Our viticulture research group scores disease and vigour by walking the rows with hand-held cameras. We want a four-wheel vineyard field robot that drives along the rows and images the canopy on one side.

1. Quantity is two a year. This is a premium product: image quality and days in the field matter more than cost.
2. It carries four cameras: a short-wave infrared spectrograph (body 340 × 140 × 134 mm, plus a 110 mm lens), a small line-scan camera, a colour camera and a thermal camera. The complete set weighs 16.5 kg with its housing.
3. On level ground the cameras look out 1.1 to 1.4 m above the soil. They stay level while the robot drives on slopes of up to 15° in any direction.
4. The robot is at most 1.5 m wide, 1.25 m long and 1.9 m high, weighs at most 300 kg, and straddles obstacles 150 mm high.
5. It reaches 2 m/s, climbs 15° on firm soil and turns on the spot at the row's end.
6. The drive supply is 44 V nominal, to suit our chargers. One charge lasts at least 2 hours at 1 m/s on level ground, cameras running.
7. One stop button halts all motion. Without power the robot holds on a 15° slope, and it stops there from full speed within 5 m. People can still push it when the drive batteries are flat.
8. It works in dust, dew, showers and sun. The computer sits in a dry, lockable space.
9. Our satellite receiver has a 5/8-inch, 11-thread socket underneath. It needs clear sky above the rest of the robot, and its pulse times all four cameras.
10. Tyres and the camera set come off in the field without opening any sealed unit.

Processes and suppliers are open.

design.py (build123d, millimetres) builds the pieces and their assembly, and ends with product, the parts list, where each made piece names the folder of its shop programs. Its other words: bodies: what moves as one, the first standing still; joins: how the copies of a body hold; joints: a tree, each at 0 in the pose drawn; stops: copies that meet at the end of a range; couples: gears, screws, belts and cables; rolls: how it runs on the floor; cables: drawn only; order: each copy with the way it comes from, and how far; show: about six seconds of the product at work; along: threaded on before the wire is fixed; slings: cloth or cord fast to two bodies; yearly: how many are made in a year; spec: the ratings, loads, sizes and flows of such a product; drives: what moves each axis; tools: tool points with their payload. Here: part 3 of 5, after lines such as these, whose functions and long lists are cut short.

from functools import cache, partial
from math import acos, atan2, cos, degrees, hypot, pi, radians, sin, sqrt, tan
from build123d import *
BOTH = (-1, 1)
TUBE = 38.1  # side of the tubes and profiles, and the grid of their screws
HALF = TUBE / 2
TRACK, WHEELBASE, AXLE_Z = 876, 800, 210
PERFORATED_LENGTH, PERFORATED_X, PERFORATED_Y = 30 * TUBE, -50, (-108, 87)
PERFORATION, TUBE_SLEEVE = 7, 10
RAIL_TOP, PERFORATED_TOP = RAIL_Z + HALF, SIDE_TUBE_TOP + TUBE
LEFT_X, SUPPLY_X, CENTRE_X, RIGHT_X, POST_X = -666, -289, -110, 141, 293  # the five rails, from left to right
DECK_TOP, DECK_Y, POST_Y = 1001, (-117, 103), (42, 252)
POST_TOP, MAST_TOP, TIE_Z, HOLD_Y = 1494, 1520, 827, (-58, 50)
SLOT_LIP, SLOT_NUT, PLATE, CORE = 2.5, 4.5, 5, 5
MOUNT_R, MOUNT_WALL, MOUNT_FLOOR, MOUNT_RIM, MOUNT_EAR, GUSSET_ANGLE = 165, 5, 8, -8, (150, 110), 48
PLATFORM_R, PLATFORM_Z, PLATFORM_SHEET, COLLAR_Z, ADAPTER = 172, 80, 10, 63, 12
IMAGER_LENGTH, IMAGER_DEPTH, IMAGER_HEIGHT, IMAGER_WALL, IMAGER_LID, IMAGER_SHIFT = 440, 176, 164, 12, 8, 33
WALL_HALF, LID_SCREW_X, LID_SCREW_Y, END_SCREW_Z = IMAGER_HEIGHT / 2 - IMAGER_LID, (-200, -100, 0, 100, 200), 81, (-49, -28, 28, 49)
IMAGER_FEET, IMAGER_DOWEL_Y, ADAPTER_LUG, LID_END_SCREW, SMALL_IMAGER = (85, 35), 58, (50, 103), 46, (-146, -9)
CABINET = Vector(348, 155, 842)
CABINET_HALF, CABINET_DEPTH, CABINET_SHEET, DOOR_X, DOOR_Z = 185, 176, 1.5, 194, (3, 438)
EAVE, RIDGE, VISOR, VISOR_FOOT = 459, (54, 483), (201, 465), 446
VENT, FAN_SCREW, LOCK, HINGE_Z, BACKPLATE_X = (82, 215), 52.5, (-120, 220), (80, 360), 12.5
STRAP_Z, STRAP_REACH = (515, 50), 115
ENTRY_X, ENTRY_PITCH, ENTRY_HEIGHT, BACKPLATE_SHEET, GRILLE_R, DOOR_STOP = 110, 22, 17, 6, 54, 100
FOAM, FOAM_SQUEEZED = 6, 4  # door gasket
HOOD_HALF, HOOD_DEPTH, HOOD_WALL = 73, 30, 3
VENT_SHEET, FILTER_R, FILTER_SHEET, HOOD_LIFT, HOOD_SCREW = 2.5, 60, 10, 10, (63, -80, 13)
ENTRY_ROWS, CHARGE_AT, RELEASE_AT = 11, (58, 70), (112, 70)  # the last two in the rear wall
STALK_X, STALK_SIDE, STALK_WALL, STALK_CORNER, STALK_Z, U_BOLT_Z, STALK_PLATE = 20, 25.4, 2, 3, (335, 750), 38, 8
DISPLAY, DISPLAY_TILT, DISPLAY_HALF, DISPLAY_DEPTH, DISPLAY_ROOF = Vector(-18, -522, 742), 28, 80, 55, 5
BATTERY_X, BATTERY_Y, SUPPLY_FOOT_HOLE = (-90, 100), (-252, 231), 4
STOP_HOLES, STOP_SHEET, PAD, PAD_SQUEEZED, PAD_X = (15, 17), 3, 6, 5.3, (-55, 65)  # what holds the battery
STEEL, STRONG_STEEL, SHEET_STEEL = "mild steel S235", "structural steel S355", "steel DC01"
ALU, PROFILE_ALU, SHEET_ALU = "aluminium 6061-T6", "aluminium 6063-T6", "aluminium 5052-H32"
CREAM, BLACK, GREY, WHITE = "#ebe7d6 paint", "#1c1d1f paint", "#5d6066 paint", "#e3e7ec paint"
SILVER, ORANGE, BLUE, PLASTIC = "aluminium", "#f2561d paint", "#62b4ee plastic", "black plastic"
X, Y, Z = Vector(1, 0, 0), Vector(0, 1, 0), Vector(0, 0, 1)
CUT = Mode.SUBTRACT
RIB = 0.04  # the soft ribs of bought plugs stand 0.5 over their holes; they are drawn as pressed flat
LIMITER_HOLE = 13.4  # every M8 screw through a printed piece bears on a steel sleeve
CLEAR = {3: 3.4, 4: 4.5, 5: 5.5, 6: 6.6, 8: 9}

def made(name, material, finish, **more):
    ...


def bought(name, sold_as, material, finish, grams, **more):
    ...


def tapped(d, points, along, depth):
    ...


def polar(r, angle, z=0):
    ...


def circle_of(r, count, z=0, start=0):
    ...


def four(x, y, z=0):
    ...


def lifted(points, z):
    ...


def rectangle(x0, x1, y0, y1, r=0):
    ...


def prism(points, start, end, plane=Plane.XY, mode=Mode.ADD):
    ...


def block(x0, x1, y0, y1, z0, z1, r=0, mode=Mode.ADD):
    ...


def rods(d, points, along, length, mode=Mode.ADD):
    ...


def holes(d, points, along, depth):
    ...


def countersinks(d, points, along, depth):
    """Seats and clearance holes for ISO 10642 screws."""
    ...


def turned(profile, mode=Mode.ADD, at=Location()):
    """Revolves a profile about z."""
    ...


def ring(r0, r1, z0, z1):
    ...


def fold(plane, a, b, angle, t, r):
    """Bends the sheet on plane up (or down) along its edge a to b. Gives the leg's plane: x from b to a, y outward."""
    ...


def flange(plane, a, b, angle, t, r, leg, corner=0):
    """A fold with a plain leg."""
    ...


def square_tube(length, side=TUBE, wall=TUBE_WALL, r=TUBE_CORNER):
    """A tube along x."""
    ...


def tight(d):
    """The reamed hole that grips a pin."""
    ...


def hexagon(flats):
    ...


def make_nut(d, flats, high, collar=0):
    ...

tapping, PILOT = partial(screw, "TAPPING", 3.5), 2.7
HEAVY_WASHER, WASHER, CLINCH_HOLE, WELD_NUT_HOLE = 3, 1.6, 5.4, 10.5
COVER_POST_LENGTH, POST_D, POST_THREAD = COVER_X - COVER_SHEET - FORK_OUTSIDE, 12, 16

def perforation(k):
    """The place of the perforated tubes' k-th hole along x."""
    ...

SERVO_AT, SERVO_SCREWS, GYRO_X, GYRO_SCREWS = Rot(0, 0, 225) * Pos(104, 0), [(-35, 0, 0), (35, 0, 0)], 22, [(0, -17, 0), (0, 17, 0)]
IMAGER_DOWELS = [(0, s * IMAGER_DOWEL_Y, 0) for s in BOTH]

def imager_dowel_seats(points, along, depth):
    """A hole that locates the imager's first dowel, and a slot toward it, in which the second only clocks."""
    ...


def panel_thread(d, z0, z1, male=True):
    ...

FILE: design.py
@bought("Band clamp", "worm drive hose clamp 320 to 340, 12 wide", "stainless steel 304", "stainless steel", 75)
def make_band_clamp():
    with BuildPart() as part:
        turned(ring(MOUNT_R + 1.4, MOUNT_R + 2.2, -6, 6))
        block(MOUNT_R + 1.8, MOUNT_R + 9, -12, 12, -5, 5)
        rods(7, [(MOUNT_R + 6.5, 12, 0)], Y, 9)
    return part.part


@bought("Mount servo drive", "two-axis servo drive 24 V, 6 A and 12 A peak an axis, with two brake outputs, base gyro and CAN", "aluminium", BLACK, 220)
def make_mount_servo_drive():
    with BuildPart() as part:
        block(-40, 40, -37, 37, 0, 3, 4)
        block(-30, 30, -37, 37, 3, 22, 4)
        holes(CLEAR[4], SERVO_SCREWS, Z, 3)
    return part.part


@bought("Platform gyro", "six-axis inertial sensor module 5 V", "aluminium", BLACK, 25)
def make_platform_gyro():
    with BuildPart() as part:
        block(-12, 12, -22, 22, 0, 3, 3)
        block(-12, 12, -12, 12, 3, 12, 3)
        holes(CLEAR[4], GYRO_SCREWS, Z, 3)
    return part.part


@made("Imager adapter", ALU, SILVER)
def make_imager_adapter():  # it stays on the imager. Its four lugs reach out beyond the case, so that this comes off closed
    x, y = ADAPTER_LUG
    with BuildPart() as part:
        block(-120, 120, -75, 75, 0, ADAPTER, 8)
        for s in BOTH:
            block(s * x - 15, s * x + 15, -y - 15, y + 15, 0, ADAPTER, 10)
        holes(CLEAR[6], four(x, y), Z, ADAPTER)
        countersinks(6, four(*IMAGER_FEET), Z, ADAPTER)
        holes(tight(6), IMAGER_DOWELS, Z, ADAPTER)
    return part.part


# ---- Large imager. The sides lie in xy with their outer face on z = 0
# The joints of its plates are wiped with sealant, which is left out
END_X, END_HALF = IMAGER_LENGTH / 2 - IMAGER_WALL / 2, IMAGER_DEPTH / 2 - IMAGER_WALL
SIDE_SCREWS = [(s * END_X, y, 0) for s in BOTH for y in END_SCREW_Z]
CARRIER_PLATE_SCREWS = [(x, s * 60, 0) for x in (-190, -79) for s in BOTH]
SIDE_CAMERAS, SIDE_CAMERA_SCREWS = [(140, s * 32) for s in BOTH], [(s * 12, 0, 0) for s in BOTH]
OPTICS_FEET, IMAGER_ENTRY = [Vector(p) + X * 20 for p in four(150, 62)], Vector(-150, -35)
OPTICS_DOWELS, LID_END_SCREWS, IMAGER_ENTRY_SCREWS = [Vector(p) - X * IMAGER_SHIFT for p in IMAGER_DOWELS], four(END_X, LID_END_SCREW), [Vector(s * 30, 0) for s in BOTH]
PANEL_Y, PANEL_SCREWS, HOOD_SCREWS = 24, four(39, 50), circle_of(55, 4, start=45)


def imager_side():
    block(-IMAGER_LENGTH / 2, IMAGER_LENGTH / 2, -WALL_HALF, WALL_HALF, -IMAGER_WALL, 0)
    holes(CLEAR[4], SIDE_SCREWS, -Z, IMAGER_WALL)
    holes(8, SIDE_SCREWS, -Z, 4.5)
    for s in BOTH:
        holes(4, [(x, s * WALL_HALF, LID_SCREW_Y - IMAGER_DEPTH / 2) for x in LID_SCREW_X], -Y * s, 11)


@made("Imager front side", ALU, ORANGE)
def make_imager_front_side():
    near, far, r = 37, 68, 3.5
    tongue = lambda x: [(x + 6, far, r), (x + 6, 51, r), (x - 6, 51, r), (x - 6, far, r)]
    stepped = lambda x0, x1, x: [(x0, far, r), (x0, 53, r), (x0 + 10, 53, r), (x0 + 10, near, r), (x1, near, r), (x1, far, r), *tongue(x)]
    row = [rectangle(-70, -46, near, far, r), stepped(-38, 8, -9), rectangle(14, 38, near, far, r), stepped(50, 144, 97)]
    last = [(152, far, r), (152, near, r), (204, near, r), (204, far, r), *tongue(187)]
    clover = [(86, 2, r), (133, 2, r), (133, 17, 5), (117, 17, r), (117, 29, 5), (100, 29, 5), (100, 15, r), (86, 15, 5)]
    with BuildPart() as part:
        imager_side()
        for s in BOTH:
            for pocket in row + [clover] + [last] * (s < 0):
                prism([(x, s * y, c) for x, y, c in pocket], -3.5, 0, mode=CUT)
        holes(5, [(x, s * y, 0) for x, y in ((-46, 27), (4, 27), (44, 59), (148, 28)) for s in BOTH], -Z, 6)
        holes(4, CARRIER_PLATE_SCREWS, -Z, 9)
    return part.part


@made("Imager rear side", ALU, ORANGE)
def make_imager_rear_side():
    with BuildPart() as part:
        imager_side()
        holes(CLEAR[4], [Vector(p) + Vector(c) for c in SIDE_CAMERAS for p in SIDE_CAMERA_SCREWS], -Z, IMAGER_WALL)
        block(IMAGER_ENTRY.X - 23, IMAGER_ENTRY.X + 23, IMAGER_ENTRY.Y - 12, IMAGER_ENTRY.Y + 12, -IMAGER_WALL, 0, 5, CUT)
        holes(4, [IMAGER_ENTRY + p for p in IMAGER_ENTRY_SCREWS], -Z, 10)
    return part.part


@bought("Imager entry", "split cable entry frame for a 46 x 24 opening, with gasket and two slit inserts for 6 mm", "PA6", PLASTIC, 35)
def make_imager_entry():  # it closes round cables that have their plugs on
    with BuildPart() as part:
        block(-36, 36, -17, 17, 0, ENTRY_HEIGHT, 4)
        holes(6, [(s * ENTRY_PITCH / 2, 0, 0) for s in BOTH], Z, ENTRY_HEIGHT)
        holes(CLEAR[4], IMAGER_ENTRY_SCREWS, Z, ENTRY_HEIGHT)
    return part.part


def imager_end():
    block(-END_HALF, END_HALF, -WALL_HALF, WALL_HALF, -IMAGER_WALL, 0)
    for s in BOTH:
        holes(4, [(s * END_HALF, y, -IMAGER_WALL / 2) for y in END_SCREW_Z], -X * s, 11.5)
        holes(4, [(k * LID_END_SCREW, s * WALL_HALF, -IMAGER_WALL / 2) for k in BOTH], -Y * s, 11)


@made("Imager lens end", ALU, ORANGE)
def make_imager_lens_end():
    with BuildPart() as part:
        imager_end()
        holes(82, [(0, 0, 0)], -Z, IMAGER_WALL)
        holes(CLEAR[4], HOOD_SCREWS, -Z, IMAGER_WALL)
    return part.part


@made("Lens dust ring", "foam", "black foam")
def make_lens_dust_ring():  # closes the gap round the lens
    with BuildPart() as part:
        turned(ring(31, 50, 0, FOAM))
    return part.part


DRYER_AT = (-46, -8, 0)


@made("Imager socket end", ALU, ORANGE)
def make_imager_socket_end():
    with BuildPart() as part:
        imager_end()
        block(PANEL_Y - 33, PANEL_Y + 33, -44, 44, -IMAGER_WALL, 0, 8, CUT)
        holes(3, [Vector(p) + X * PANEL_Y for p in PANEL_SCREWS], -Z, 6.5)
        holes(3, [(x, s * 61, 0) for x in (-66, -18, 66) for s in BOTH], -Z, 5)  # for accessories
        holes(16, [DRYER_AT], -Z, IMAGER_WALL)
    return part.part


def imager_lid():
    """A lid with its outer face on z = 0."""
    block(-IMAGER_LENGTH / 2, IMAGER_LENGTH / 2, -IMAGER_DEPTH / 2, IMAGER_DEPTH / 2, -IMAGER_LID, 0, 2)
    for s in BOTH:
        holes(CLEAR[4], [(x, s * LID_SCREW_Y, 0) for x in LID_SCREW_X], -Z, IMAGER_LID)
        for x in LID_SCREW_X:
            block(x - 5, x + 5, *sorted((s * (LID_SCREW_Y - 5), s * (IMAGER_DEPTH / 2 + 6))), -4.2, 0, 4.5, CUT)
    holes(CLEAR[4], LID_END_SCREWS, -Z, IMAGER_LID)
    for x, y, _ in LID_END_SCREWS:
        block(*sorted((x * (END_X - 5) / END_X, x * 1.1)), y - 5, y + 5, -4.2, 0, 4.5, CUT)


@made("Imager top", ALU, "#9a9da2 paint")
def make_imager_top():
    with BuildPart() as part:
        imager_lid()
    return part.part


@made("Imager floor", ALU, "#9a9da2 paint")
def make_imager_floor():
    with BuildPart() as part:
        imager_lid()
        holes(6, [(x - IMAGER_SHIFT, y, 0) for x, y, _ in four(*IMAGER_FEET)], -Z, IMAGER_LID)
        imager_dowel_seats(OPTICS_DOWELS[::-1], -Z, IMAGER_LID)
        holes(5, OPTICS_FEET, -Z, IMAGER_LID)
    return part.part


HOOD_PROFILE = [(48, 0), (62, 0, 1), (62, 40), (60, 40), (60, 52), (58, 52), (58, 66, 1.5), (54, 66), (54, 14), (48, 14)]
HOOD_FLUTES, FLUTE_R, FLUTE_FOOT = circle_of(69.5, 12), 9, 6


@made("Lens hood", ALU, ORANGE)
def make_lens_hood():
    with BuildPart() as part:
        turned(HOOD_PROFILE)
        holes(2 * FLUTE_R, lifted(HOOD_FLUTES, FLUTE_FOOT), Z, 60)
        holes(4, HOOD_SCREWS, Z, 11)
    return part.part

@bought("Spectrograph", "imaging spectrograph 1000 to 2500 nm with shutter, slit and cooled detector, on a base with a dowel hole and slot, 24 V 50 W", "aluminium", BLACK, 4400,
        threads=[{"male": False, "d": 42, "pitch": 1, "from": [-160, 0, 0], "to": [-150, 0, 0]}])
def make_spectrograph():
    with BuildPart() as part:
        block(-140, 180, -70, 70, -WALL_HALF, 6 - WALL_HALF, 6)
        block(-135, 60, -48, 48, 6 - WALL_HALF, 48, 8)
        block(60, 175, -52, 52, 6 - WALL_HALF, 60, 8)
        rods(64, [(-160, 0, 0)], X, 25)
        holes(42, [(-160, 0, 0)], X, 10)
        holes(CLEAR[5], lifted(OPTICS_FEET, -WALL_HALF), Z, 6)
        imager_dowel_seats(lifted(OPTICS_DOWELS, -WALL_HALF), Z, 6)
    return part.part


@bought("Imager lens", "short-wave infrared lens 30 mm f/2, M42", "glass", BLACK, 600, threads=[{"male": True, "d": 42, "pitch": 1, "from": [0, 0, 0], "to": [0, 0, -8]}])
def make_imager_lens():
    with BuildPart() as part:
        turned([(0, -8), (21, -8), (21, 0), (32, 0), (32, 60), (39, 70), (39, 110), (35, 110), (35, 102), (0, 106)])
    return part.part


CAPPED_SOCKETS, DATA_SOCKET = {"Small capped socket": ((20, 26), 16, 25), "Large capped socket": ((10, -24), 25, 37)}, (-23, -25)  # place, thread, cap


@made("Socket panel", ALU, SILVER)
def make_socket_panel():
    with BuildPart() as part:
        block(-44, 44, -55, 55, 0, 3, 3)
        holes(CLEAR[3], PANEL_SCREWS, Z, 3)
        for (x, y), d, _ in CAPPED_SOCKETS.values():
            holes(d + 0.3, [(x, y, 0)], Z, 3)
        x, y = DATA_SOCKET
        block(x - 6, x + 6, y - 17, y + 17, 0, 3, 2, CUT)
    return part.part


def make_capped_socket(d, cap_d):
    with BuildPart() as part:
        turned([(0, -12), (d / 2, -12, 1), (d / 2, 0), (cap_d / 2 - 2, 0), (cap_d / 2 - 2, 13), (cap_d / 2, 13), (cap_d / 2, 18, 1), (0, 18)])
    return part.part


for name, (_, d, cap_d) in CAPPED_SOCKETS.items():
    bought(name, f"circular socket M{d} with dust cap", "PA6", "#f0d020 plastic", d, threads=panel_thread(d, 0, -12))(partial(make_capped_socket, d, cap_d))


@bought("Data socket", "snap-in Camera Link socket with dust cap", "PA6", "#e8283c plastic", 12)
def make_data_socket():
    with BuildPart() as part:
        block(-5.8, 5.8, -16.8, 16.8, -10, 0, 2)
        block(-4.8, 4.8, -15.8, 15.8, -10, 0, 1, CUT)
        for s in BOTH:
            prism([(s * 5.8, -7), (s * 6.7, -3.15), (s * 5.8, -3.15)], -5, 5, Plane.XZ)
        block(-8, 8, -20, 20, 0, 9, 2)
    return part.part


@bought("Dryer cartridge", "desiccant cartridge M16 with lobed cap", "PA6", PLASTIC, 25, threads=[{"male": True, "d": 16, "pitch": 2, "from": [0, 0, 0], "to": [0, 0, -12]}])
def make_dryer_cartridge():
    with BuildPart() as part:
        prism([(*p, 5) for p in hexagon(37)], 0, 8)
        rods(16, [(0, 0, 0)], -Z, 24)
    return part.part


SMALL_IMAGER_SCREWS = [(SMALL_IMAGER[0] + 8, SMALL_IMAGER[1] + s * 22, 0) for s in BOTH]


@made("Camera plate", ALU, "#b4b6ba paint")
def make_camera_plate():
    with BuildPart() as part:
        block(-199, -70, -69, 69, 0, 6, 4)
        block(-169, -108, -69, 69, 6, 10)
        holes(CLEAR[4], CARRIER_PLATE_SCREWS, Z, 6)
        countersinks(5, SMALL_IMAGER_SCREWS, Z, 10)
    return part.part


SMALL = "line-scan hyperspectral camera 400 to 1000 nm with lens, GigE, 12 V 4 W"


@bought("Small imager", SMALL, "aluminium", "#a9acb1 paint", 1250, threads=tapped(5, [(8, s * 22, 0) for s in BOTH], Z, 9))
def make_small_imager():
    with BuildPart() as part:
        block(-38, 38, -32, 32, 0, 150)
        block(-20, 16, -29, 29, 150, 154, 2)
        block(38, 41, -28, 28, 4, 52)
        rods(44, [(-38, 0, 50)], -X, 42)
        holes(36, [(-80, 0, 50)], X, 4)
        rods(13, [(38, 13, 98)], X, 44)
        rods(13, [(38, 1, 122)], X, 40)
        rods(9, [(38, 13, 116)], X, 14)
        holes(4, [(38, s * 20, z) for s in BOTH for z in (64, 138)] + [(41, s * 18, 28) for s in BOTH], X * -1, 2)  # sunk screws
        block(-16, 12, -29, 29, 154, 155.5)
        holes(5, [(8, s * 22, 0) for s in BOTH], Z, 9)
    return part.part


@bought("Small imager lid", SMALL, "aluminium", ORANGE, 75)
def make_small_imager_lid():
    with BuildPart() as part:
        block(-38, 38, -1.5, 1.5, 0, 150)
    return part.part


def make_side_camera(lens):
    with BuildPart() as part:
        block(-28, 28, -20, 20, 0, 40, 3)
        rods(lens, [(28, 0, 20)], X, 32)
        holes(lens - 6, [(60, 0, 20)], -X, 3)
        holes(4, SIDE_CAMERA_SCREWS, Z, 6)
    return part.part


for name, sold_as, lens in (("Colour camera", "GigE colour camera 12 MP with lens, 12 V 3 W", 34), ("Thermal camera", "GigE thermal camera 640 x 512 with lens, 12 V 4 W", 28)):
    bought(name, sold_as, "aluminium", BLACK, 190, threads=tapped(4, SIDE_CAMERA_SCREWS, Z, 6))(partial(make_side_camera, lens))


# ---- Cabinet
INSIDE, OPENING = CABINET_HALF - CABINET_SHEET, CABINET_HALF - 20
FAN_SCREWS = [(VENT[0] + x, VENT[1] + z) for x, z, _ in four(FAN_SCREW, FAN_SCREW)]
STRAP_BOLTS = [(y - CABINET.Y, z + s * STRAP_REACH) for y in POST_Y for z, s in zip(STRAP_Z, BOTH)]
ENTRY_CABLES = (5, 5, 6, 6, 7, 5, 5, 6, 6, 2, 6, 4, 4, 5, 5, 4, 4, 3, 4, 4, 4, 4)  # the cable in each place of the entry
ENTRY_PLACES = [Vector(ENTRY_X + (k % 2 - 0.5) * ENTRY_PITCH, (k // 2 - ENTRY_ROWS // 2) * ENTRY_PITCH) for k in range(len(ENTRY_CABLES))]
ENTRY_HALF = ENTRY_ROWS * ENTRY_PITCH / 2 + 1
ENTRY_SCREWS = [Vector(p) + X * ENTRY_X for p in four(18, ENTRY_HALF + 12)]
BACKPLATE_SCREWS = [(y, 220 + z) for y, z, _ in four(145, 175)]
HINGE_LEAF = 5.5
HINGES = [Vector(CABINET_DEPTH, CABINET_HALF + HINGE_LEAF, z) for z in HINGE_Z]
PIN_LEAF_SCREWS, SOCKET_LEAF_SCREWS = ([(x, 3 - HINGE_LEAF, s * z) for z in (12, 22)] for x, s in ((-12, -1), (10.5, 1)))
ROOF_SLOPES = degrees(atan2(RIDGE[1] - EAVE, RIDGE[0])), degrees(atan2(RIDGE[1] - VISOR[1], VISOR[0] - RIDGE[0]))


@made("Cabinet body", SHEET_STEEL, WHITE)
def make_cabinet_body():
    t, y = CABINET_SHEET, CABINET_HALF - 2 * CABINET_SHEET
    side = [(2 * t, 0), (CABINET_DEPTH, 0), (CABINET_DEPTH, VISOR_FOOT), (VISOR[0], VISOR_FOOT), VISOR, RIDGE, (2 * t, EAVE + 1), (2 * t, EAVE - 2)]
    with BuildPart() as part:
        prism(rectangle(-y, y, 0, EAVE - 2), 0, t, Plane.YZ)
        for s in BOTH:
            fold(Plane.YZ, *[(s * y, 0), (s * y, EAVE - 2)][::s], 90, t, t)
            prism(side, *sorted((s * INSIDE, s * CABINET_HALF)), Plane.XZ)
        for z in range(-50, 51, 10):  # grilles under the hoods
            half = round(sqrt(GRILLE_R ** 2 - z ** 2))
            prism(rectangle(VENT[0] - half, VENT[0] + half, VENT[1] + z - 3, VENT[1] + z + 3, 2), -CABINET_HALF, CABINET_HALF, Plane.XZ, CUT)
        holes(CLINCH_HOLE, [(x, -CABINET_HALF, z) for x, z in FAN_SCREWS], Y, 2 * CABINET_HALF)
        for d, (x, z) in ((25.3, CHARGE_AT), (22.2, RELEASE_AT)):
            holes(d, [(x, CABINET_HALF, z)], -Y, t)
        holes(CLEAR[8], [(0, y, z) for y, z in STRAP_BOLTS], X, t)
        holes(CLINCH_HOLE, [at + p for at in HINGES for p in PIN_LEAF_SCREWS], -Y, 3 + t)
    return part.part


@made("Cabinet roof", SHEET_STEEL, WHITE)
def make_cabinet_roof():
    t, (up, down) = CABINET_SHEET, ROOF_SLOPES
    setback = lambda angle: 2 * t * tan(radians(angle / 2))
    rear = Plane((0, 0, EAVE), Vector(cos(radians(up)), 0, sin(radians(up))), Vector(-sin(radians(up)), 0, cos(radians(up)))).offset(-t)
    first = hypot(RIDGE[0], RIDGE[1] - EAVE) - setback(up + down)
    second = hypot(VISOR[0] - RIDGE[0], RIDGE[1] - VISOR[1]) - setback(up + down) - setback(90 - down)
    with BuildPart() as part:
        prism(rectangle(0, first, -INSIDE + 0.1, INSIDE - 0.1), 0, t, rear)
        slope = flange(rear, (first, -INSIDE + 0.1), (first, INSIDE - 0.1), -up - down, t, t, second)
        flange(slope, (2 * INSIDE - 0.2, second), (0, second), down - 90, t, t, VISOR[1] - VISOR_FOOT - setback(90 - down))
    return part.part


@made("Cabinet floor", SHEET_STEEL, WHITE)
def make_cabinet_floor():
    with BuildPart() as part:
        block(CABINET_SHEET, CABINET_DEPTH - CABINET_SHEET, -INSIDE, INSIDE, 0, CABINET_SHEET, 2)
        block(ENTRY_X - 23, ENTRY_X + 23, -ENTRY_HALF, ENTRY_HALF, 0, CABINET_SHEET, 3, CUT)
        holes(CLEAR[5], ENTRY_SCREWS, Z, CABINET_SHEET)
    return part.part


@bought("Cabinet entry", "split cable entry frame for a 46 x 244 opening, with gasket and 22 slit inserts, each to its cable's size", "PA6", PLASTIC, 250)
def make_cabinet_entry():  # it closes round cables that have their plugs on
    with BuildPart() as part:
        block(ENTRY_X - 29, ENTRY_X + 29, -ENTRY_HALF - 20, ENTRY_HALF + 20, -ENTRY_HEIGHT, 0, 5)
        for d, place in zip(ENTRY_CABLES, ENTRY_PLACES):
            holes(d, [place], -Z, ENTRY_HEIGHT)
        holes(CLEAR[5], ENTRY_SCREWS, -Z, ENTRY_HEIGHT)
    return part.part


@made("Cabinet frame", SHEET_STEEL, WHITE)
def make_cabinet_frame():  # behind the door
    with BuildPart() as part:
        block(-INSIDE, INSIDE, 0, VISOR[1] + 1, 0, CABINET_SHEET)
        block(-OPENING, OPENING, DOOR_Z[0] + 21, DOOR_Z[1] - 21, 0, CABINET_SHEET, 10, CUT)
    return part.part


@made("Cabinet door", SHEET_STEEL, WHITE)
def make_cabinet_door():  # its corners are welded shut and ground; they are drawn open
    t, face = CABINET_SHEET, Plane.YZ.offset(DOOR_X - CABINET_SHEET)
    corners = rectangle(2 * t - CABINET_HALF, CABINET_HALF - 2 * t, DOOR_Z[0] + 2 * t, DOOR_Z[1] - 2 * t)
    with BuildPart() as part:
        prism(corners, 0, t, face)
        for a, b in zip(corners, corners[1:] + corners[:1]):
            a, b = Vector(a[:2]), Vector(b[:2])
            relief = (b - a).normalized() * 1.5
            flange(face, tuple(a + relief), tuple(b - relief), -90, t, t, DOOR_X - CABINET_DEPTH - FOAM_SQUEEZED - 3 * t)
        holes(20.3, [(DOOR_X, *LOCK)], -X, t)
        holes(CLINCH_HOLE, [at + p for at in HINGES for p in SOCKET_LEAF_SCREWS], -Y, 3 + t)
    return part.part


def door_outline(width, thick):
    block(-CABINET_HALF, CABINET_HALF, *DOOR_Z, 0, thick, 2)
    block(width - CABINET_HALF, CABINET_HALF - width, DOOR_Z[0] + width, DOOR_Z[1] - width, 0, thick, 6, CUT)


@made("Door rim", SHEET_STEEL, WHITE)
def make_door_rim():  # stiffens the door, and lies flat on the gasket
    with BuildPart() as part:
        door_outline(12, CABINET_SHEET)
    return part.part


@made("Door gasket", "foam", "black foam")
def make_door_gasket():  # soft foam, 8 kPa at this squeeze: 60 N on the lock
    with BuildPart() as part:
        door_outline(10, FOAM)
    return part.part


HINGE, LATCH = f"screw-on lift-off hinge 10 x 60 with a stop at {DOOR_STOP} degrees, steel", "quarter-turn cabinet lock M20 with detent, oval cover, and wing handle with key cylinder and two keys"


@bought("Hinge pin leaf", HINGE, "steel", WHITE, 25)
def make_hinge_pin_leaf():
    with BuildPart() as part:
        turned([(0, -30), (5, -30, 2), (5, 0), (2.5, 0), (2.5, 18, 0.5), (0, 18)])
        block(-17, 0, -HINGE_LEAF, -HINGE_LEAF + 3, -26, -1)
        opened = Plane((0, 0, 0), polar(1, DOOR_STOP), Z)
        for x, z0, z1 in ((0, -12, -0.5), (5.3, -0.5, 7.5)):  # the stop
            prism(rectangle(x, 11, 3 - HINGE_LEAF, 2.5), z0, z1, opened)
        holes(CLEAR[4], PIN_LEAF_SCREWS, -Y, 3)
    return part.part


@bought("Hinge socket leaf", HINGE, "steel", WHITE, 20)
def make_hinge_socket_leaf():
    with BuildPart() as part:
        turned([(0, 0), (5, 0), (5, 30, 2), (0, 30)])
        block(0, 15, -HINGE_LEAF, -HINGE_LEAF + 3, 1, 26)
        holes(CLEAR[4], SOCKET_LEAF_SCREWS, -Y, 3)
        holes(5.1, [(0, 0, 0)], Z, 19)
    return part.part


@bought("Lock housing", LATCH, "zinc", PLASTIC, 60, threads=panel_thread(20, 0, -12))
def make_lock_housing():
    with BuildPart() as part:
        prism(rectangle(-14, 14, -24, 30, 13.5), 0, 12)
        chamfer(part.edges().group_by(Axis.Z)[-1], 3)
        rods(20, [(0, 0, 0)], -Z, 18)
        holes(12.1, [(0, 0, 12)], -Z, 30)
    return part.part


TONGUE_Z, TONGUE_HALF, TONGUE_SHEET, TONGUE_OVERLAP, RAMP, RAMP_ANGLE = CABINET_DEPTH - CABINET_SHEET - DOOR_X, 14, 5, 15, 3, 15
BARREL_END = TONGUE_Z - TONGUE_SHEET + 0.2


@bought("Lock barrel", LATCH, "zinc", PLASTIC, 30, threads=tapped(5, [(0, 0, BARREL_END)], Z, 10))
def make_lock_barrel():
    with BuildPart() as part:
        rods(12, [(0, 0, TONGUE_Z)], Z, 12.5 - TONGUE_Z)
        prism([(-25, 12.5), (25, 12.5), (21, 22, 4), (-21, 22, 4)], -3, 3, Plane.YZ)  # a pinch of 45 N gives 2 N m
        rods(16, [(0, 0, 12.5)], Z, 10.5)  # the key cylinder
        block(-1, 1, -4, 4, 18, 23, mode=CUT)
        block(-4, 4, -4, 4, BARREL_END, TONGUE_Z, 0.5)
        holes(5, [(0, 0, BARREL_END)], Z, 10)
    return part.part


@made("Lock tongue", STRONG_STEEL, "zinc steel")
def make_lock_tongue():  # a pull of 200 N on the locked door bends it with 110 MPa
    tip, run = -OPENING - LOCK[0] - TONGUE_OVERLAP, RAMP / tan(radians(RAMP_ANGLE))
    with BuildPart() as part:
        prism([(tip, -TONGUE_HALF, 1), (TONGUE_HALF, -TONGUE_HALF, 6), (TONGUE_HALF, TONGUE_HALF, 6), (tip, TONGUE_HALF, 1)], -TONGUE_SHEET, 0)
        prism([(TONGUE_HALF - run, 0), (TONGUE_HALF, -RAMP), (TONGUE_HALF, 0)], -100, 20, Plane.YZ, CUT)  # ramps draw the door onto its gasket
        prism([(tip + run, 0), (tip, -RAMP), (tip, 0)], -20, 20, Plane.XZ, CUT)
        block(-4.15, 4.15, -4.15, 4.15, -TONGUE_SHEET, 0, mode=CUT)
    return part.part


@made("Cabinet strap", STEEL, "zinc steel")
def make_cabinet_strap():
    t, angle, step = 4, 45, CABINET.X - POST_X - HALF - 4
    arcs = 3 * t * (1 - cos(radians(angle)))
    slope = (step - arcs) / sin(radians(angle))
    run = 22 + 3 * t * sin(radians(angle)) + slope * cos(radians(angle))
    with BuildPart() as part:
        prism([(-15, -16, 12), (15, -16, 12), (15, 22), (-15, 22)], 0, t)
        rise = flange(Plane.XY, (15, 22), (-15, 22), angle, t, t, slope)
        flange(rise, (30, slope), (0, slope), -angle, t, t, STRAP_REACH + 16 - run, 12)
        holes(CLEAR[8], [(0, 0, 0), (0, STRAP_REACH, step)], Z, t)
    return part.part


HOOD_INSIDE, HOOK_Y, HOOK_SHEET, SHELF = HOOD_HALF - HOOD_WALL, 68, 4, 4
HOOD_FIXINGS = [(s * HOOD_SCREW[0], *HOOD_SCREW[1:]) for s in BOTH]


@made("Vent hood", "PA12", "#151617 plastic")
def make_vent_hood():  # it hangs on the vent frame, and lifts off after two screws from below
    inside, (x, y, z) = HOOD_DEPTH - HOOD_WALL, HOOD_SCREW
    with BuildPart() as part:
        prism([(-92, 0), (-92, HOOD_DEPTH), (86, HOOD_DEPTH), (108, 0)], -HOOD_HALF, HOOD_HALF, Plane.YZ)
        chamfer(part.faces().sort_by(Axis.Z)[-1].edges().filter_by(Axis.Y), 1)
        prism([(-92, 0), (-92, inside), (84.5, inside), (104, 0)], -HOOD_INSIDE, HOOD_INSIDE, Plane.YZ, CUT)
        prism([(HOOK_Y, 0), (HOOK_Y + 12, 0), (HOOK_Y + 12, HOOK_SHEET), (HOOK_Y + 2, HOOK_SHEET), (HOOK_Y, HOOK_SHEET - 1)], -HOOD_INSIDE, HOOD_INSIDE, Plane.YZ)  # the bar by which it hangs
        for s in BOTH:
            block(*sorted((s * (x - 7), s * HOOD_INSIDE)), y, y + 12, z - 7, inside)
            block(s * 25 - 1.5, s * 25 + 1.5, -45, 45, VENT_SHEET + FILTER_SHEET + 0.5, inside)  # ribs keep the mat in its ring
        holes(5, HOOD_FIXINGS, Y, 9)
    return part.part


@made("Vent frame", "PA12", "#151617 plastic")
def make_vent_frame():  # it stays on the cabinet's wall
    half, (x, y, z), gap = HOOD_INSIDE - 0.5, HOOD_SCREW, HOOK_SHEET + 0.3
    root, tip = HOOK_Y - 1, HOOK_Y + HOOD_LIFT - 2
    with BuildPart() as part:
        block(-half, half, y - SHELF, root, 0, VENT_SHEET)
        turned(ring(FILTER_R, FILTER_R + 2.5, VENT_SHEET, VENT_SHEET + FILTER_SHEET))
        holes(2 * FILTER_R - 8, [(0, 0, 0)], Z, VENT_SHEET)
        for s in BOTH:
            prism([(root - 5, 0), (root, 0), (root, gap), (tip - 2, gap), (tip, gap + 1), (tip, gap + 3), (root - 5, gap + 3)], *sorted((s * 45, s * half)), Plane.YZ)  # hooks
            block(*sorted((s * (x - 7), s * half)), y - SHELF, y, 0, z + 7)
        holes(CLEAR[4], HOOD_FIXINGS, -Y, SHELF)
        holes(5.2, four(FAN_SCREW, FAN_SCREW), Z, VENT_SHEET)
    return part.part


@made("Filter mat", "foam", "black foam")
def make_filter_mat():  # open cells; it is pushed into the vent frame's ring
    with BuildPart() as part:
        rods(2 * FILTER_R + 1, [(0, 0, 0)], Z, FILTER_SHEET)
    return part.part


bought("Charge socket", "circular socket M25, two touch-proof poles 30 A, with dust cap", "PA6", PLASTIC, 35, threads=panel_thread(25, 0, -12))(partial(make_capped_socket, 25, 37))
RELEASE_BUTTON, RELEASE_DEPTH = "sealed stainless push button for a 22 hole, flush, momentary, 1 NO, with nut", 37


@bought("Release button", RELEASE_BUTTON, "stainless steel 304", "stainless steel", 34, threads=[{"male": True, "d": 22, "pitch": 1, "from": [0, 0, 0], "to": [0, 0, -16]}])
def make_release_button():  # the wheel brakes are open while it is held
    with BuildPart() as part:
        turned([(0, -30), (10, -30), (10, -16), (11, -16), (11, 0), (12.5, 0), (12.5, 2.2, 0.8), (8.5, 2.2), (8.5, 2.5), (0, 2.5)])
        for x in (-5.5, 0, 5.5):
            block(x - 0.25, x + 0.25, -1.4, 1.4, -RELEASE_DEPTH, -30)
    return part.part


bought("Release button nut", RELEASE_BUTTON, "brass", "nickel", 5, threads=[{"male": False, "d": 22, "pitch": 1, "from": [0, 0, 0], "to": [0, 0, 3]}])(partial(make_nut, 22, 25, 3))


@bought("Fan", "axial fan 120 x 25, 12 V 3 W, with finger guard", "PBT-GF30", PLASTIC, 160)
def make_fan():
    with BuildPart() as part:
        block(-60, 60, -60, 60, 0, 25, 6)
        holes(114, [(0, 0, 0)], Z, 25)
        rods(44, [(0, 0, 2)], Z, 21)
        with Locations((0, 0, 22)), PolarLocations(39, 8):
            Box(40, 3, 2)
        holes(4.3, four(FAN_SCREW, FAN_SCREW), Z, 25)
    return part.part


# The units on the backplate: place, width, height, depth, grams
CABINET_UNITS = {
    "Computer": ("fanless computer with graphics module, data drives, frame grabber with opto-isolated trigger input, and two 5 V serial ports, 12 V 60 W", (-30, 315), 190, 140, 72, 2400),
    "Network switch": ("five-port gigabit switch 12 V 4 W", (-80, 190), 90, 80, 28, 250),
    "Converter": ("DC converter 12 V to 24 V 10 A with an isolated enable input, sealed", (45, 190), 74, 74, 32, 300),
    "Release converter": ("DC converter 12 V to 24 V 5 A with an enable input, sealed", (107, 110), 60, 70, 30, 220),
    "Terminals": ("fused terminal blocks, 14 poles 40 A, on 35 mm rail", (-30, 90), 150, 46, 48, 280),
}
BOARD_AT, BOARD_SIZE, BOARD_SCREWS = (115, 300), (60, 90), four(25, 40)
BOARD_PLUGS = {"Supply": (15, -34), "Receiver": (-4, -34), "Camera 1": (-24, -30), "Camera 2": (-24, -17), "Camera 3": (-24, -4), "Camera 4": (-24, 9), "Computer": (-14, 34)}  # their first pins


def unit_screws(width):
    return [(s * (width / 2 + 7), 0, 0) for s in BOTH]


def make_cabinet_unit(width, height, depth):
    with BuildPart() as part:
        block(-width / 2 - 14, width / 2 + 14, -height / 2 + 5, height / 2 - 5, 0, 2, 3)
        block(-width / 2, width / 2, -height / 2, height / 2, 0, depth, 3)
        for k in range(int(width / 12) - 1):
            block(k * 12 + 10 - width / 2, k * 12 + 14 - width / 2, -height / 2, height / 2, depth - 5, depth, mode=CUT)
        holes(CLEAR[4], unit_screws(width), Z, 2)
    return part.part


for name, (sold_as, _, *sizes, grams) in CABINET_UNITS.items():
    bought(name, sold_as, "aluminium", "#44474d paint", grams)(partial(make_cabinet_unit, *sizes))


@made("Backplate", SHEET_ALU, SILVER)
def make_backplate():
    with BuildPart() as part:
        block(-155, 155, 30, 410, 0, BACKPLATE_SHEET, 5)
        holes(CLEAR[6], BACKPLATE_SCREWS, Z, BACKPLATE_SHEET)
        holes(4, [Vector(p) + Vector(u[1]) for u in CABINET_UNITS.values() for p in unit_screws(u[2])], Z, BACKPLATE_SHEET)
        holes(3, [Vector(p) + Vector(BOARD_AT) for p in BOARD_SCREWS], Z, BACKPLATE_SHEET)
    return part.part


@made("Backplate post", STEEL, WHITE)
def make_backplate_post():
    with BuildPart() as part:
        rods(POST_D, [(0, 0, 0)], Z, BACKPLATE_X - CABINET_SHEET)
        holes(6, [(0, 0, 0)], Z, BACKPLATE_X)
    return part.part


@made("Trigger board", "FR4", "green")
def make_trigger_board():
    with BuildPart() as part:
        block(-BOARD_SIZE[0] / 2, BOARD_SIZE[0] / 2, -BOARD_SIZE[1] / 2, BOARD_SIZE[1] / 2, 0, 1.6)
        holes(3.2, BOARD_SCREWS, Z, 1.6)
    return part.part


@bought("Cable gland", "cable gland M25 x 1.5 with sealing ring and an insert for 5, 5 and 3.5 mm", "PA6", PLASTIC, 20, threads=panel_thread(25, 0, -9))
def make_cable_gland():  # the insert is left out
    with BuildPart() as part:
        prism(hexagon(30), 0, 7)
        turned([(0, -9), (12.5, -9), (12.5, 7), (15, 7), (15, 30, 4), (0, 30)])
        holes(18, [(0, 0, -9)], Z, 39)
    return part.part


# ---- Dashboard. Its housing is drawn about the foot of the screen
SCREEN = Plane((0, 0, 0), X, (0, -cos(radians(DISPLAY_TILT)), sin(radians(DISPLAY_TILT))))
BACK = SCREEN.offset(-DISPLAY_DEPTH)
LID_SCREWS = [(s * 70, y) for s in BOTH for y in (18, 118)]
HOOD_TOP, STOP_AT, LCD_Y = 126, (28, 86), 60
STALK_AT = Vector(STALK_X, -WHEELBASE / 2 - HALF - STALK_SIDE / 2, 0)


def side_view(plane, y, z=0):
    return tuple(plane.from_local_coords((0, y, z)))[1:]


@made("Display housing", "PA12", "#303236 plastic")
def make_display_housing():
    w, rear = DISPLAY_HALF, side_view(BACK, 130)
    ceiling = (HOOD_TOP - DISPLAY_ROOF + 3 * sin(radians(DISPLAY_TILT))) / cos(radians(DISPLAY_TILT))
    with BuildPart() as part:
        prism([(0, 0), side_view(BACK, 0), rear, (rear[0], HOOD_TOP), (8, HOOD_TOP)], -w, w, Plane.YZ)
        prism([(-w, 0, 14), (w, 0, 14), (w, 200), (-w, 200)], -90, 90, SCREEN, Mode.INTERSECT)
        prism(rectangle(-w, w, -60, HOOD_TOP, 14), -130, 10, Plane.XZ, Mode.INTERSECT)
        with BuildPart(mode=CUT):  # under the hood
            prism(rectangle(4 - w, w - 4, -20, HOOD_TOP - 4, 10), -130, 10, Plane.XZ)
            prism(rectangle(-w, w, 10, 200), 0, 90, SCREEN, Mode.INTERSECT)
        with BuildPart(mode=CUT):  # the room inside
            prism([side_view(SCREEN, 8, -3), side_view(BACK, 8), side_view(BACK, 126), (rear[0] - 3, rear[1] + 2), (rear[0] - 3, HOOD_TOP - DISPLAY_ROOF), side_view(SCREEN, ceiling, -3)], 15 - w, w - 15, Plane.YZ)
        prism(rectangle(-68, 68, LCD_Y - 49, LCD_Y + 52, 12), -1, 2, SCREEN)  # the bezel
        prism(rectangle(-55, 55, LCD_Y - 38, LCD_Y + 38, 4), -4, 2, SCREEN, CUT)
        holes(16.4, [(*STOP_AT, HOOD_TOP)], -Z, DISPLAY_ROOF)
        holes(PILOT, [BACK.from_local_coords(p) for p in LID_SCREWS], SCREEN.z_dir, 14)
    return part.part


PENDANT_X, PENDANT_Y, PENDANT_BACK, DISPLAY_GLAND = DISPLAY_HALF + 24, 2, -32, (-20, 30)


@made("Display back", "PA12", "#303236 plastic")
def make_display_back():
    s, h = STALK_AT - DISPLAY, STALK_SIDE / 2
    with BuildPart() as part:
        block(s.X - h - 5, s.X + h + 5, s.Y - h - 5, s.Y + h + 5, STALK_Z[1] - 35 - DISPLAY.Z, 100, 4)
        prism(rectangle(-200, 200, -100, 200), 0, 100, BACK, CUT)
        prism(rectangle(-DISPLAY_HALF, PENDANT_X + 23, 2, 128, 12), -4, 0, BACK)
        prism(rectangle(PENDANT_X - 22, PENDANT_X + 23, PENDANT_Y - 4, 100), -1, DISPLAY_DEPTH + PENDANT_BACK + 12, BACK)  # the pendant's cradle
        prism(rectangle(PENDANT_X - 22, PENDANT_X + 23, PENDANT_Y - 4, 24), -1, DISPLAY_DEPTH + PENDANT_BACK + 29, BACK)  # its lips
        prism(rectangle(PENDANT_X - 19.5, PENDANT_X + 19.5, PENDANT_Y, 110), DISPLAY_DEPTH + PENDANT_BACK, DISPLAY_DEPTH + PENDANT_BACK + 26.5, BACK, CUT)
        prism(rectangle(PENDANT_X - 15, PENDANT_X + 15, -10, 110), DISPLAY_DEPTH + PENDANT_BACK + 26, 60, BACK, CUT)
        prism(rectangle(PENDANT_X - 9, PENDANT_X + 9, -10, 10), DISPLAY_DEPTH + PENDANT_BACK + 3, 60, BACK, CUT)
        prism(rectangle(PENDANT_X - 18, PENDANT_X + 19, 8, 94), -4, DISPLAY_DEPTH + PENDANT_BACK - 3, BACK, CUT)
        block(s.X - h - 0.35, s.X + h + 0.35, s.Y - h - 0.35, s.Y + h + 0.35, -60, STALK_Z[1] - DISPLAY.Z, mode=CUT)
        holes(CLEAR[5], [(s.X - 20, s.Y, STALK_Z[1] - 22 - DISPLAY.Z)], X, 40)
        holes(4, [BACK.from_local_coords(p) for p in LID_SCREWS], -SCREEN.z_dir, 4)
        holes(25.5, [BACK.from_local_coords(DISPLAY_GLAND)], -SCREEN.z_dir, 4)
    return part.part


@bought("Display module", "5 inch touch display with vehicle controller and CAN, 48 V 5 W", "glass", "#6f7890 plastic", 240)
def make_display_module():
    with BuildPart() as part:
        block(-62, 62, -45, 45, -18, -3, 4)
        block(-54.6, 54.6, -37.6, 37.6, -3, 0.5, 4)
        block(-42, 42, -27, 27, 0.2, 0.5, mode=CUT)
    return part.part


@bought("Stop button", "red mushroom stop for a 16 hole, 32 head, latching, twist release, 2 NC", "PA6", "#d81e1e plastic", 30, threads=panel_thread(16, 0, -12))
def make_stop_button():
    with BuildPart() as part:
        turned([(0, -26), (7.5, -26), (7.5, -12), (8, -12), (8, 0), (12, 0), (12, 4), (8, 4), (8, 9), (16, 9, 1), (16, 24, 3), (0, 24)])
    return part.part


@bought("Stop collar", "yellow legend collar for a 16 mm stop button", "PA6", "#f0d020 plastic", 2)
def make_stop_collar():
    with BuildPart() as part:
        turned(ring(8.1, 15, 0, 2))
    return part.part


@bought("Pendant", "wired CAN pendant with thumb stick and eight keys", "ABS", "#26282b plastic", 160)
def make_pendant():
    with BuildPart() as part:
        block(-19, 19, 0, 104, 0, 26, 6)
        chamfer(part.edges().group_by(Axis.Z)[-1], 2)
        turned([(0, 26), (13, 26), (11, 30), (4, 31), (4, 37), (8, 38), (8, 42, 1.5), (0, 42)], at=Pos(0, 84))
        rods(7, [(x, y, 26) for x, y in ((-9, 62), (9, 62), (0, 52), (-10, 43), (10, 43), (0, 34), (-9, 22), (9, 22))], Z, 1.5)
        screws = [(x, 52 + y, 26) for x, y, _ in four(13, 46)]
        holes(5, screws, -Z, 1.5)
        rods(4, lifted(screws, -1.5), Z, 1)
        rods(14, [(0, 0, 12)], -Y, 22)
        rods(10, [(0, -22, 12)], -Y, 24)
    return part.part


STALK_LENGTH = STALK_Z[1] - STALK_Z[0]


@made("Stalk", STEEL, GREY)
def make_stalk():
    with BuildPart() as part:
        square_tube(STALK_LENGTH, STALK_SIDE, STALK_WALL, STALK_CORNER)
        holes(CLEAR[5], [(STALK_LENGTH / 2 - 22, -20, 0)], Y, 40)
    return part.part


U_SPAN, U_LENGTH = STALK_SIDE / 2 + 5, STALK_SIDE + TUBE + STALK_PLATE + 8


@bought("U bolt", "square U-bolt M6, 29 x 80", "steel", "zinc steel", 45,
        threads=[{"male": True, "d": 6, "pitch": 1, "from": [s * U_SPAN, U_LENGTH - 25, 0], "to": [s * U_SPAN, U_LENGTH, 0]} for s in BOTH])
def make_u_bolt():
    with BuildPart() as part:
        with BuildLine() as line:
            FilletPolyline((-U_SPAN, U_LENGTH), (-U_SPAN, -3), (U_SPAN, -3), (U_SPAN, U_LENGTH), radius=6)
        with BuildSketch(Plane((-U_SPAN, U_LENGTH, 0), z_dir=Y)):
            Circle(3)
        sweep(path=line.line)
    return part.part


@made("Stalk plate", STEEL, BLACK)
def make_stalk_plate():
    with BuildPart() as part:
        block(-30, 30, -U_BOLT_Z - 12, U_BOLT_Z + 12, 0, STALK_PLATE, 6)
        holes(CLEAR[6], four(U_SPAN, U_BOLT_Z), Z, STALK_PLATE)
    return part.part


# ---- Batteries and supply units
BATTERY_HEIGHT = TIE_Z - HALF - PAD_SQUEEZED - PERFORATED_TOP
BATTERY_POSTS = [(x, BATTERY_Y[1] - 40, BATTERY_HEIGHT) for x in (-50, 50)]


@bought("Payload battery", "lithium iron phosphate battery 12.8 V 150 Ah with protection and thermistor", "ABS", "#141416 plastic", 15000, threads=tapped(8, lifted(BATTERY_POSTS, 6), -Z, 14))
def make_payload_battery():
    (x0, x1), (y0, y1) = BATTERY_X, BATTERY_Y
    with BuildPart() as part:
        block(x0 + 2, x1 - 2, y0 + 8, y1 - 8, 0, BATTERY_HEIGHT - 24, 8)
        block(x0, x1, y0, y1, BATTERY_HEIGHT - 24, BATTERY_HEIGHT, 8)
        for x in (-62, -25, 27, 64):
            block(x - 3, x + 3, y0 + 1, y1 - 1, 12, BATTERY_HEIGHT - 24)
        block(-35, 37, y0, y0 + 14, BATTERY_HEIGHT - 16, BATTERY_HEIGHT, mode=CUT)
        rods(20, BATTERY_POSTS, Z, 6)
        holes(8, lifted(BATTERY_POSTS, 6), -Z, 14)
    return part.part


FUSE_HEIGHT, LUG_SHEET, BUSH_FLANGE, FUSE_HOLE = 12, 2, 2, 10.5


@bought("Battery fuse", "bolt-on terminal fuse 60 A 58 V", "PBT-GF30", "#d81e1e plastic", 30)
def make_battery_fuse():
    with BuildPart() as part:
        block(-11, 11, -11, 11, 0, FUSE_HEIGHT, 2)
        holes(FUSE_HOLE, [(0, 0, 0)], Z, FUSE_HEIGHT)
    return part.part


def make_lug(hole, half):
    with BuildPart() as part:
        block(-half, half, -16, half, 0, LUG_SHEET, 3)
        rods(9, [(0, -14, 4.5)], -Y, 18)
        holes(hole, [(0, 0, 0)], Z, LUG_SHEET)
    return part.part


bought("Battery lug", "tinned cable lug for 16 mm2, M8", "copper", "nickel", 9)(partial(make_lug, 8.4, 8))
bought("Fuse lug", "tinned cable lug for 16 mm2, M10", "copper", "nickel", 10)(partial(make_lug, FUSE_HOLE, 9.5))


@bought("Insulating bush", "glass-epoxy flanged bush for M8, 8.2 x 10.3 x 13, flange 18 x 2", "phenolic laminate", "green", 1.4)
def make_insulating_bush():  # its sleeve goes through lug and fuse, so that neither can touch the bolt
    with BuildPart() as part:
        turned([(4.1, -13), (FUSE_HOLE / 2 - 0.1, -13), (FUSE_HOLE / 2 - 0.1, 0), (9, 0), (9, BUSH_FLANGE), (4.1, BUSH_FLANGE)])
    return part.part


@bought("Terminal boot", "terminal boot for a bolt-on fuse", "silicone", "#d81e1e plastic", 8)
def make_terminal_boot():
    with BuildPart() as part:
        block(-13, 13, -34, 13, -2, 25, 3)
        block(-11, 11, -32, 11, 0, 23, 1.8, CUT)
        block(-10.3, 10.3, -32, 10.3, -2, 0, 1.8, CUT)
        block(-5, 5, -34, -32, -2, 21.5, mode=CUT)
    return part.part


@bought("Minus boot", "terminal boot for an M8 cable lug on a 20 mm post", "silicone", PLASTIC, 4)
def make_minus_boot():  # it grips the post under the lug
    with BuildPart() as part:
        block(-13, 13, -34, 13, -5, 13, 3)
        holes(20 - 2 * RIB, [(0, 0, -5)], Z, 16)
        block(-9, 9, -32, 9, -5, 11, 1.8, CUT)
        block(-5.5, 5.5, -34, -32, -5, 11, mode=CUT)
    return part.part


FOAM_SHEET = 25


@made("Battery pad", "rubber", "black rubber")
def make_battery_pad():  # solid, 40 Shore A: squeezed by 12%, the four press the battery down with 1.2 kN
    with BuildPart() as part:
        block(-12.5, 12.5, -12.5, 12.5, -PAD, 0, 2)
    return part.part


STOP_X, STOP_SPAN = sum(map(perforation, STOP_HOLES)) / 2, (STOP_HOLES[1] - STOP_HOLES[0]) * TUBE


@made("Battery stop", STEEL, BLACK)
def make_battery_stop():  # from a perforated tube's side, under the battery, and up against the ribs of its end; 5 g bend it with 100 MPa
    t, x, reach = STOP_SHEET, STOP_SPAN / 2 + 14, PERFORATED_Y[0] - HALF - BATTERY_Y[0] - 0.5
    arm = Plane.XY.offset(-t)
    with BuildPart() as part:
        prism(rectangle(-x, x, 2 * t, reach - t), 0, t, arm)
        flange(arm, (-x, 2 * t), (x, 2 * t), -90, t, t, TUBE - 4 - 2 * t, 6)
        flange(arm, (x, reach - t), (-x, reach - t), 90, t, t, 24, 6)
        holes(CLEAR[6], [(s * STOP_SPAN / 2, 0, -HALF) for s in BOTH], Y, t)
    return part.part


@made("Battery foam", "foam", "white foam")
def make_battery_foam():
    with BuildPart() as part:
        block(-200, 190, 0, 112, 0, FOAM_SHEET, 2)
    return part.part


SUPPLY, SUPPLY_BOX = "power supply and cooler controller for the large imager, 12 V in, 24 V 80 W out", (-462, -262, -142, 128)
SUPPLY_FEET = [(perforation(SUPPLY_FOOT_HOLE), y, 0) for y in PERFORATED_Y]


@bought("Imager supply", SUPPLY, "aluminium", "#222426 paint", 3300)
def make_imager_supply():
    x0, x1, y0, y1 = SUPPLY_BOX
    with BuildPart() as part:
        prism(rectangle(x0, x1, 10, 76, 4), -y1, -y0, Plane.XZ)
        block(x0 + 4, x1 - 4, y0, y0 + 2, 14, 66, mode=CUT)
        for x in (x0 + 12, x1 - 12):  # the front panel's tabs and screws
            block(x - 6, x + 6, y0, y0 + 2, 14, 25)
            rods(6, [(x, y0, 19)], -Y, 1.5)
        for k in range(1, 7):
            block(x0 + k * 28.5 - 1, x0 + k * 28.5 + 1, y0, y1, 74.5, 76, mode=CUT)
    return part.part


@bought("Imager supply base", SUPPLY, "aluminium", SILVER, 500, threads=tapped(6, SUPPLY_FEET, Z, 10))
def make_imager_supply_base():
    with BuildPart() as part:
        block(*SUPPLY_BOX, 0, 10, 2)
        holes(6, SUPPLY_FEET, Z, 10)
    return part.part


@made("Supply foot", "PETG", BLUE)
def make_supply_foot():
    with BuildPart() as part:
        block(-25, 112, -29, 29, -18, RAIL_TOP - PERFORATED_TOP, 2)
        block(18, 56, -29, 29, -18, RAIL_TOP - PERFORATED_TOP - 8, mode=CUT)  # two legs, astride a clamp's arch
        block(-25, 112, -HALF - 0.5, HALF + 0.5, -18, 0, mode=CUT)
        holes(TUBE_SLEEVE + 0.5, [(0, 0, 0)], Z, 60)
    return part.part


# The holders lie in xy with their back on z = 0
MONITOR_SCREWS, METER_AT, SHUNT_AT = [(s * 102, 0, 0) for s in BOTH], (34, -23), (-74, -38)
UNIT_SCREWS = [(s * 22, 0, 0) for s in BOTH]
METER_SCREWS = [(x, -12, 0) for x, *_ in UNIT_SCREWS]

@made("Monitor holder", "PETG", "white plastic")
def make_monitor_holder():
    with BuildPart() as part:
        block(-116, 116, -62, 16, 0, 9, 3)
        block(-113, 113, -59, 13, PLATE, 9, 2, CUT)
        block(-116, -25, -62, -58, 0, 30)
        holes(LIMITER_HOLE, MONITOR_SCREWS, Z, PLATE)
        holes(CLEAR[4], [Vector(p) + Vector(METER_AT) for p in METER_SCREWS] + [Vector(p) + Vector(SHUNT_AT) for p in UNIT_SCREWS], Z, PLATE)
    return part.part


METER = "battery monitor with display, 8 to 80 V"


@bought("Battery meter", METER, "ABS", "#1d261c plastic", 60, threads=tapped(4, METER_SCREWS, Z, 7))
def make_battery_meter():
    with BuildPart() as part:
        block(-46, 46, -28, 28, 0, 11, 4)
        block(-32, 24, -18, 18, 10.5, 11, mode=CUT)  # the screen
        holes(4, METER_SCREWS, Z, 7)
    return part.part


@bought("Meter keypad", METER, "ABS", "#f2661d plastic", 5)
def make_meter_keypad():
    with BuildPart() as part:
        prism([(-8, -25), (42, -25, 3), (42, 25, 3), (-12, 25), (-8, 18), (24, 18), (24, -18), (-4, -18)], 11, 12)
        rods(5, [(33, y, 12) for y in (-15, -5, 5, 15)], Z, 0.8)
    return part.part


SHUNT = "current shunt 100 A 75 mV with snap-on insulating cover"


@bought("Shunt", SHUNT, "brass", "brass", 130, threads=tapped(4, UNIT_SCREWS, Z, 7))
def make_shunt():
    with BuildPart() as part:
        block(-32, 32, -9, 9, 0, 20)
        block(-12, 12, -9, 9, 8, 20, mode=CUT)
        rods(12, [(s * 22, 9, 11) for s in BOTH], Y, 9)
        holes(4, UNIT_SCREWS, Z, 7)
    return part.part


@bought("Shunt cover", SHUNT, "PC", PLASTIC, 15)
def make_shunt_cover():
    with BuildPart() as part:
        block(-34.5, 34.5, -11.5, 20.5, 0.5, 22.5, 2)
        block(-32, 32, -9, 18.5, 0.5, 20, mode=CUT)
        holes(17, [(s * 22, 2, 20) for s in BOTH], Z, 2.5)  # the cables' lugs pass
        block(32, 34.5, 5, 11, 0.5, 14, mode=CUT)  # for the meter's wire
    return part.part


SWITCH_PLATE, SWITCH_Y, BUS_Y, SWITCH_FOOT_SCREW = 14, -44, -146, -185
SWITCH_SCREWS, BUS_SCREWS = four(24, 26), four(24, 58)


@made("Switch plate", "PA12", "white plastic")
def make_switch_plate():
    with BuildPart() as part:
        block(-33, 35, -212, -10, 0, SWITCH_PLATE, 3)
        block(-12, 12, -12, 12, 0, PLATE, 3)
        holes(LIMITER_HOLE, [(0, 0, 0), (0, SWITCH_FOOT_SCREW, 0)], Z, SWITCH_PLATE)
        holes(19, [(0, SWITCH_FOOT_SCREW, PLATE)], Z, SWITCH_PLATE)
        block(-33, -23, SWITCH_Y - 1, SWITCH_Y + 11, 0, SWITCH_PLATE, mode=CUT)  # the battery cable's way to the isolator's back
        holes(PILOT, [Vector(p) + Y * y for points, y in ((SWITCH_SCREWS, SWITCH_Y), (BUS_SCREWS, BUS_Y)) for p in points], Z, SWITCH_PLATE)
    return part.part


ISOLATOR = "battery isolator switch 275 A 48 V, surface mount"


def screwed_box(x, y, high, screws, under_head):
    block(-x, x, -y, y, 0, high, 6)
    holes(4, screws, Z, high)
    holes(8, lifted(screws, under_head), Z, high)


@bought("Isolator", ISOLATOR, "PA6-GF30", "#4d5055 plastic", 170)
def make_isolator():
    with BuildPart() as part:
        screwed_box(32, 34, 25, SWITCH_SCREWS, 22)
        rods(54, [(0, 0, 25)], Z, 4)
        for x, y in ((32, 2), (2, 34)):  # ribs
            block(-x, x, -y, y, 25, 28)
    return part.part


@bought("Isolator knob", ISOLATOR, "PA6-GF30", "#e02a22 plastic", 30)
def make_isolator_knob():
    with BuildPart() as part:
        turned([(0, 29), (23, 29), (22, 38), (14, 58, 2), (0, 58)])
        prism([(-25, 29), (25, 29), (17, 60, 3), (-17, 60, 3)], -7, 7, Plane.XZ)
    return part.part


@bought("Bus bar", "covered bus bar 150 A, four studs", "PA6-GF30", "#d5221f plastic", 260)
def make_bus_bar():
    with BuildPart() as part:
        screwed_box(31, 66, 25, BUS_SCREWS, 22)
        half = [(24, -48), (24, 48), (14, 58), (-14, 58)]  # the cover's step clears the screws
        prism(half + [(-x, -y) for x, y in half], 25, 31)
        block(-17, 17, -50, 50, 30.4, 31, 1, CUT)
    return part.part


BOX_SCREWS, BOX_TABS = [(s * 36, 0, 0) for s in BOTH], (-42, 54)
BOX_NECK, BOX_NECK_D, BOX_BORE = (35, 45), 22, 18  # the cables leave downward; a USB plug's grip of 16 x 8 passes


@made("Adapter box", "PETG", BLUE)
def make_adapter_box():
    with BuildPart() as part:
        block(-50, 50, -21, 22, 0, 74, 3)
        block(-47, 47, -18, 22, 3, 71, mode=CUT)
        prism([(-19, 66, 3), (-19, 21), (-40, -21), (-17, -54, 3), (17, -54, 3), (40, -21), (19, 21), (19, 66, 3)], 0, PLATE)
        rods(10, [(x, -20, 7.5) for x, *_ in BOX_SCREWS], Y, 42)
        holes(PILOT, [(x, 22, 7.5) for x, *_ in BOX_SCREWS], -Y, 14)
        holes(LIMITER_HOLE, [(0, y, 0) for y in BOX_TABS], Z, PLATE)
        necks = [(s * BOX_NECK[0], -34, BOX_NECK[1]) for s in BOTH]
        rods(BOX_NECK_D, necks, Y, 14)
        holes(BOX_BORE, necks, Y, 16)
    return part.part


@made("Adapter box lid", "PETG", BLUE)
def make_adapter_box_lid():
    with BuildPart() as part:
        block(-53.5, 53.5, 14, 30, 0, 77.5, 2)
        block(-50.5, 50.5, 14, 22, 0, 74.5, mode=CUT)
        block(-19.5, 19.5, 14, 30, 0, PLATE + 0.5, mode=CUT)
        for d, y, high in ((12, 30, 6), (BOX_NECK_D, 36, 5)):  # two knobs
            rods(d, [(s * BOX_NECK[0], y, BOX_NECK[1]) for s in BOTH], Y, high)
        fillet(part.edges().group_by(Axis.Y)[-1], 2)
        holes(4, [(x, 22, 7.5) for x, *_ in BOX_SCREWS], Y, 8)
    return part.part


def make_small_unit(x, y, z):
    with BuildPart() as part:
        block(-x / 2, x / 2, -y / 2, y / 2, 0, z, 3)
    return part.part


@bought("Bus adapter", "isolated USB to CAN adapter 5 V, 48 x 24 x 14, with USB-C socket and screw terminals", "ABS", PLASTIC, 25)
def make_bus_adapter():
    with BuildPart() as part:
        block(-24, 24, -12, 12, -14, 0, 3)
        block(24, 46, -6, 6, -10.2, -3.8, 1)  # the grip of its cable's USB-C plug, 22 x 12 x 6.4
    return part.part


bought("Radio", "correction radio modem 12 V 2 W", "aluminium", BLACK, 150)(partial(make_small_unit, 100, 50, 22))
bought("Sensor hub", "USB extender and 5 V terminal for the inertial unit", "ABS", PLASTIC, 20)(partial(make_small_unit, 36, 26, 12))
RADIO_SCREW = (CENTRE_X - SUPPLY_X) / 2


@made("Radio holder", "PETG", BLUE)
def make_radio_holder():  # a hood, open below
    with BuildPart() as part:
        block(-RADIO_SCREW - 14, RADIO_SCREW + 14, -32, 32, 0, PLATE, 4)
        block(-68, 68, -32, 32, 0, 30, 4)
        block(-65, 65, -32, 29, PLATE, 27.5, mode=CUT)
        holes(LIMITER_HOLE, [(s * RADIO_SCREW, 0, 0) for s in BOTH], Z, PLATE)
    return part.part


SENSOR_SCREWS, SENSOR_FEET = [(s * 23, -s * 14, 0) for s in BOTH], [(0, 0, 0), (45, 0, 0)]


@made("Sensor mount", "PETG", BLUE)
def make_sensor_mount():
    with BuildPart() as part:
        block(-34, 57, -HALF, HALF, 0, PLATE, 3)
        block(-31, 31, -22, 22, 0, 19, 3)
        holes(LIMITER_HOLE, SENSOR_FEET, Z, PLATE)
        holes(19, [(0, 0, PLATE)], Z, 19)
        holes(PILOT, lifted(SENSOR_SCREWS, 19), -Z, 14)
    return part.part


@bought("Inertial unit", "attitude and heading sensor 5 V, USB", "aluminium", BLACK, 75)
def make_inertial_unit():
    with BuildPart() as part:
        screwed_box(29, 20, 22, SENSOR_SCREWS, 3)
        rods(11, [(-8, -20, 11)], -Y, 16)
    return part.part


JUNCTION_OFF = 16  # it stands off its rail, behind the mount's ear
JUNCTION_SCREWS = [(s * 20, 62, JUNCTION_OFF + 21) for s in BOTH]


@made("Junction box", "PETG", "#d5d7d8 plastic")
def make_junction_box():
    with BuildPart() as part:
        block(-26, 26, 20, 62, JUNCTION_OFF, JUNCTION_OFF + 42, 3)
        block(-23, 23, 23, 62, JUNCTION_OFF + 3, JUNCTION_OFF + 39, mode=CUT)
        block(-16, 16, -16, 18, 0, PLATE, 3)
        prism([(11, 0), (18, 0), (18, JUNCTION_OFF), (21, JUNCTION_OFF), (21, JUNCTION_OFF + 14), (11, JUNCTION_OFF + 8)], -13, 13, Plane.YZ)
        for x, y, z in JUNCTION_SCREWS:
            block(x - 4.5, x + 4.5, 22, y, z - 4.5, z + 4.5)
        holes(PILOT, JUNCTION_SCREWS, -Y, 13)
        holes(LIMITER_HOLE, [(0, 0, 0)], Z, PLATE)
        holes(14, [(0, 20, JUNCTION_OFF + 24)], Y, 3)
    return part.part


@made("Junction box cap", "PETG", BLUE)
def make_junction_box_cap():
    with BuildPart() as part:
        block(-26, 26, 0, 42, 0, 3, 2)
        holes(4, [(x, z - JUNCTION_OFF, 0) for x, _, z in JUNCTION_SCREWS], Z, 3)
    return part.part
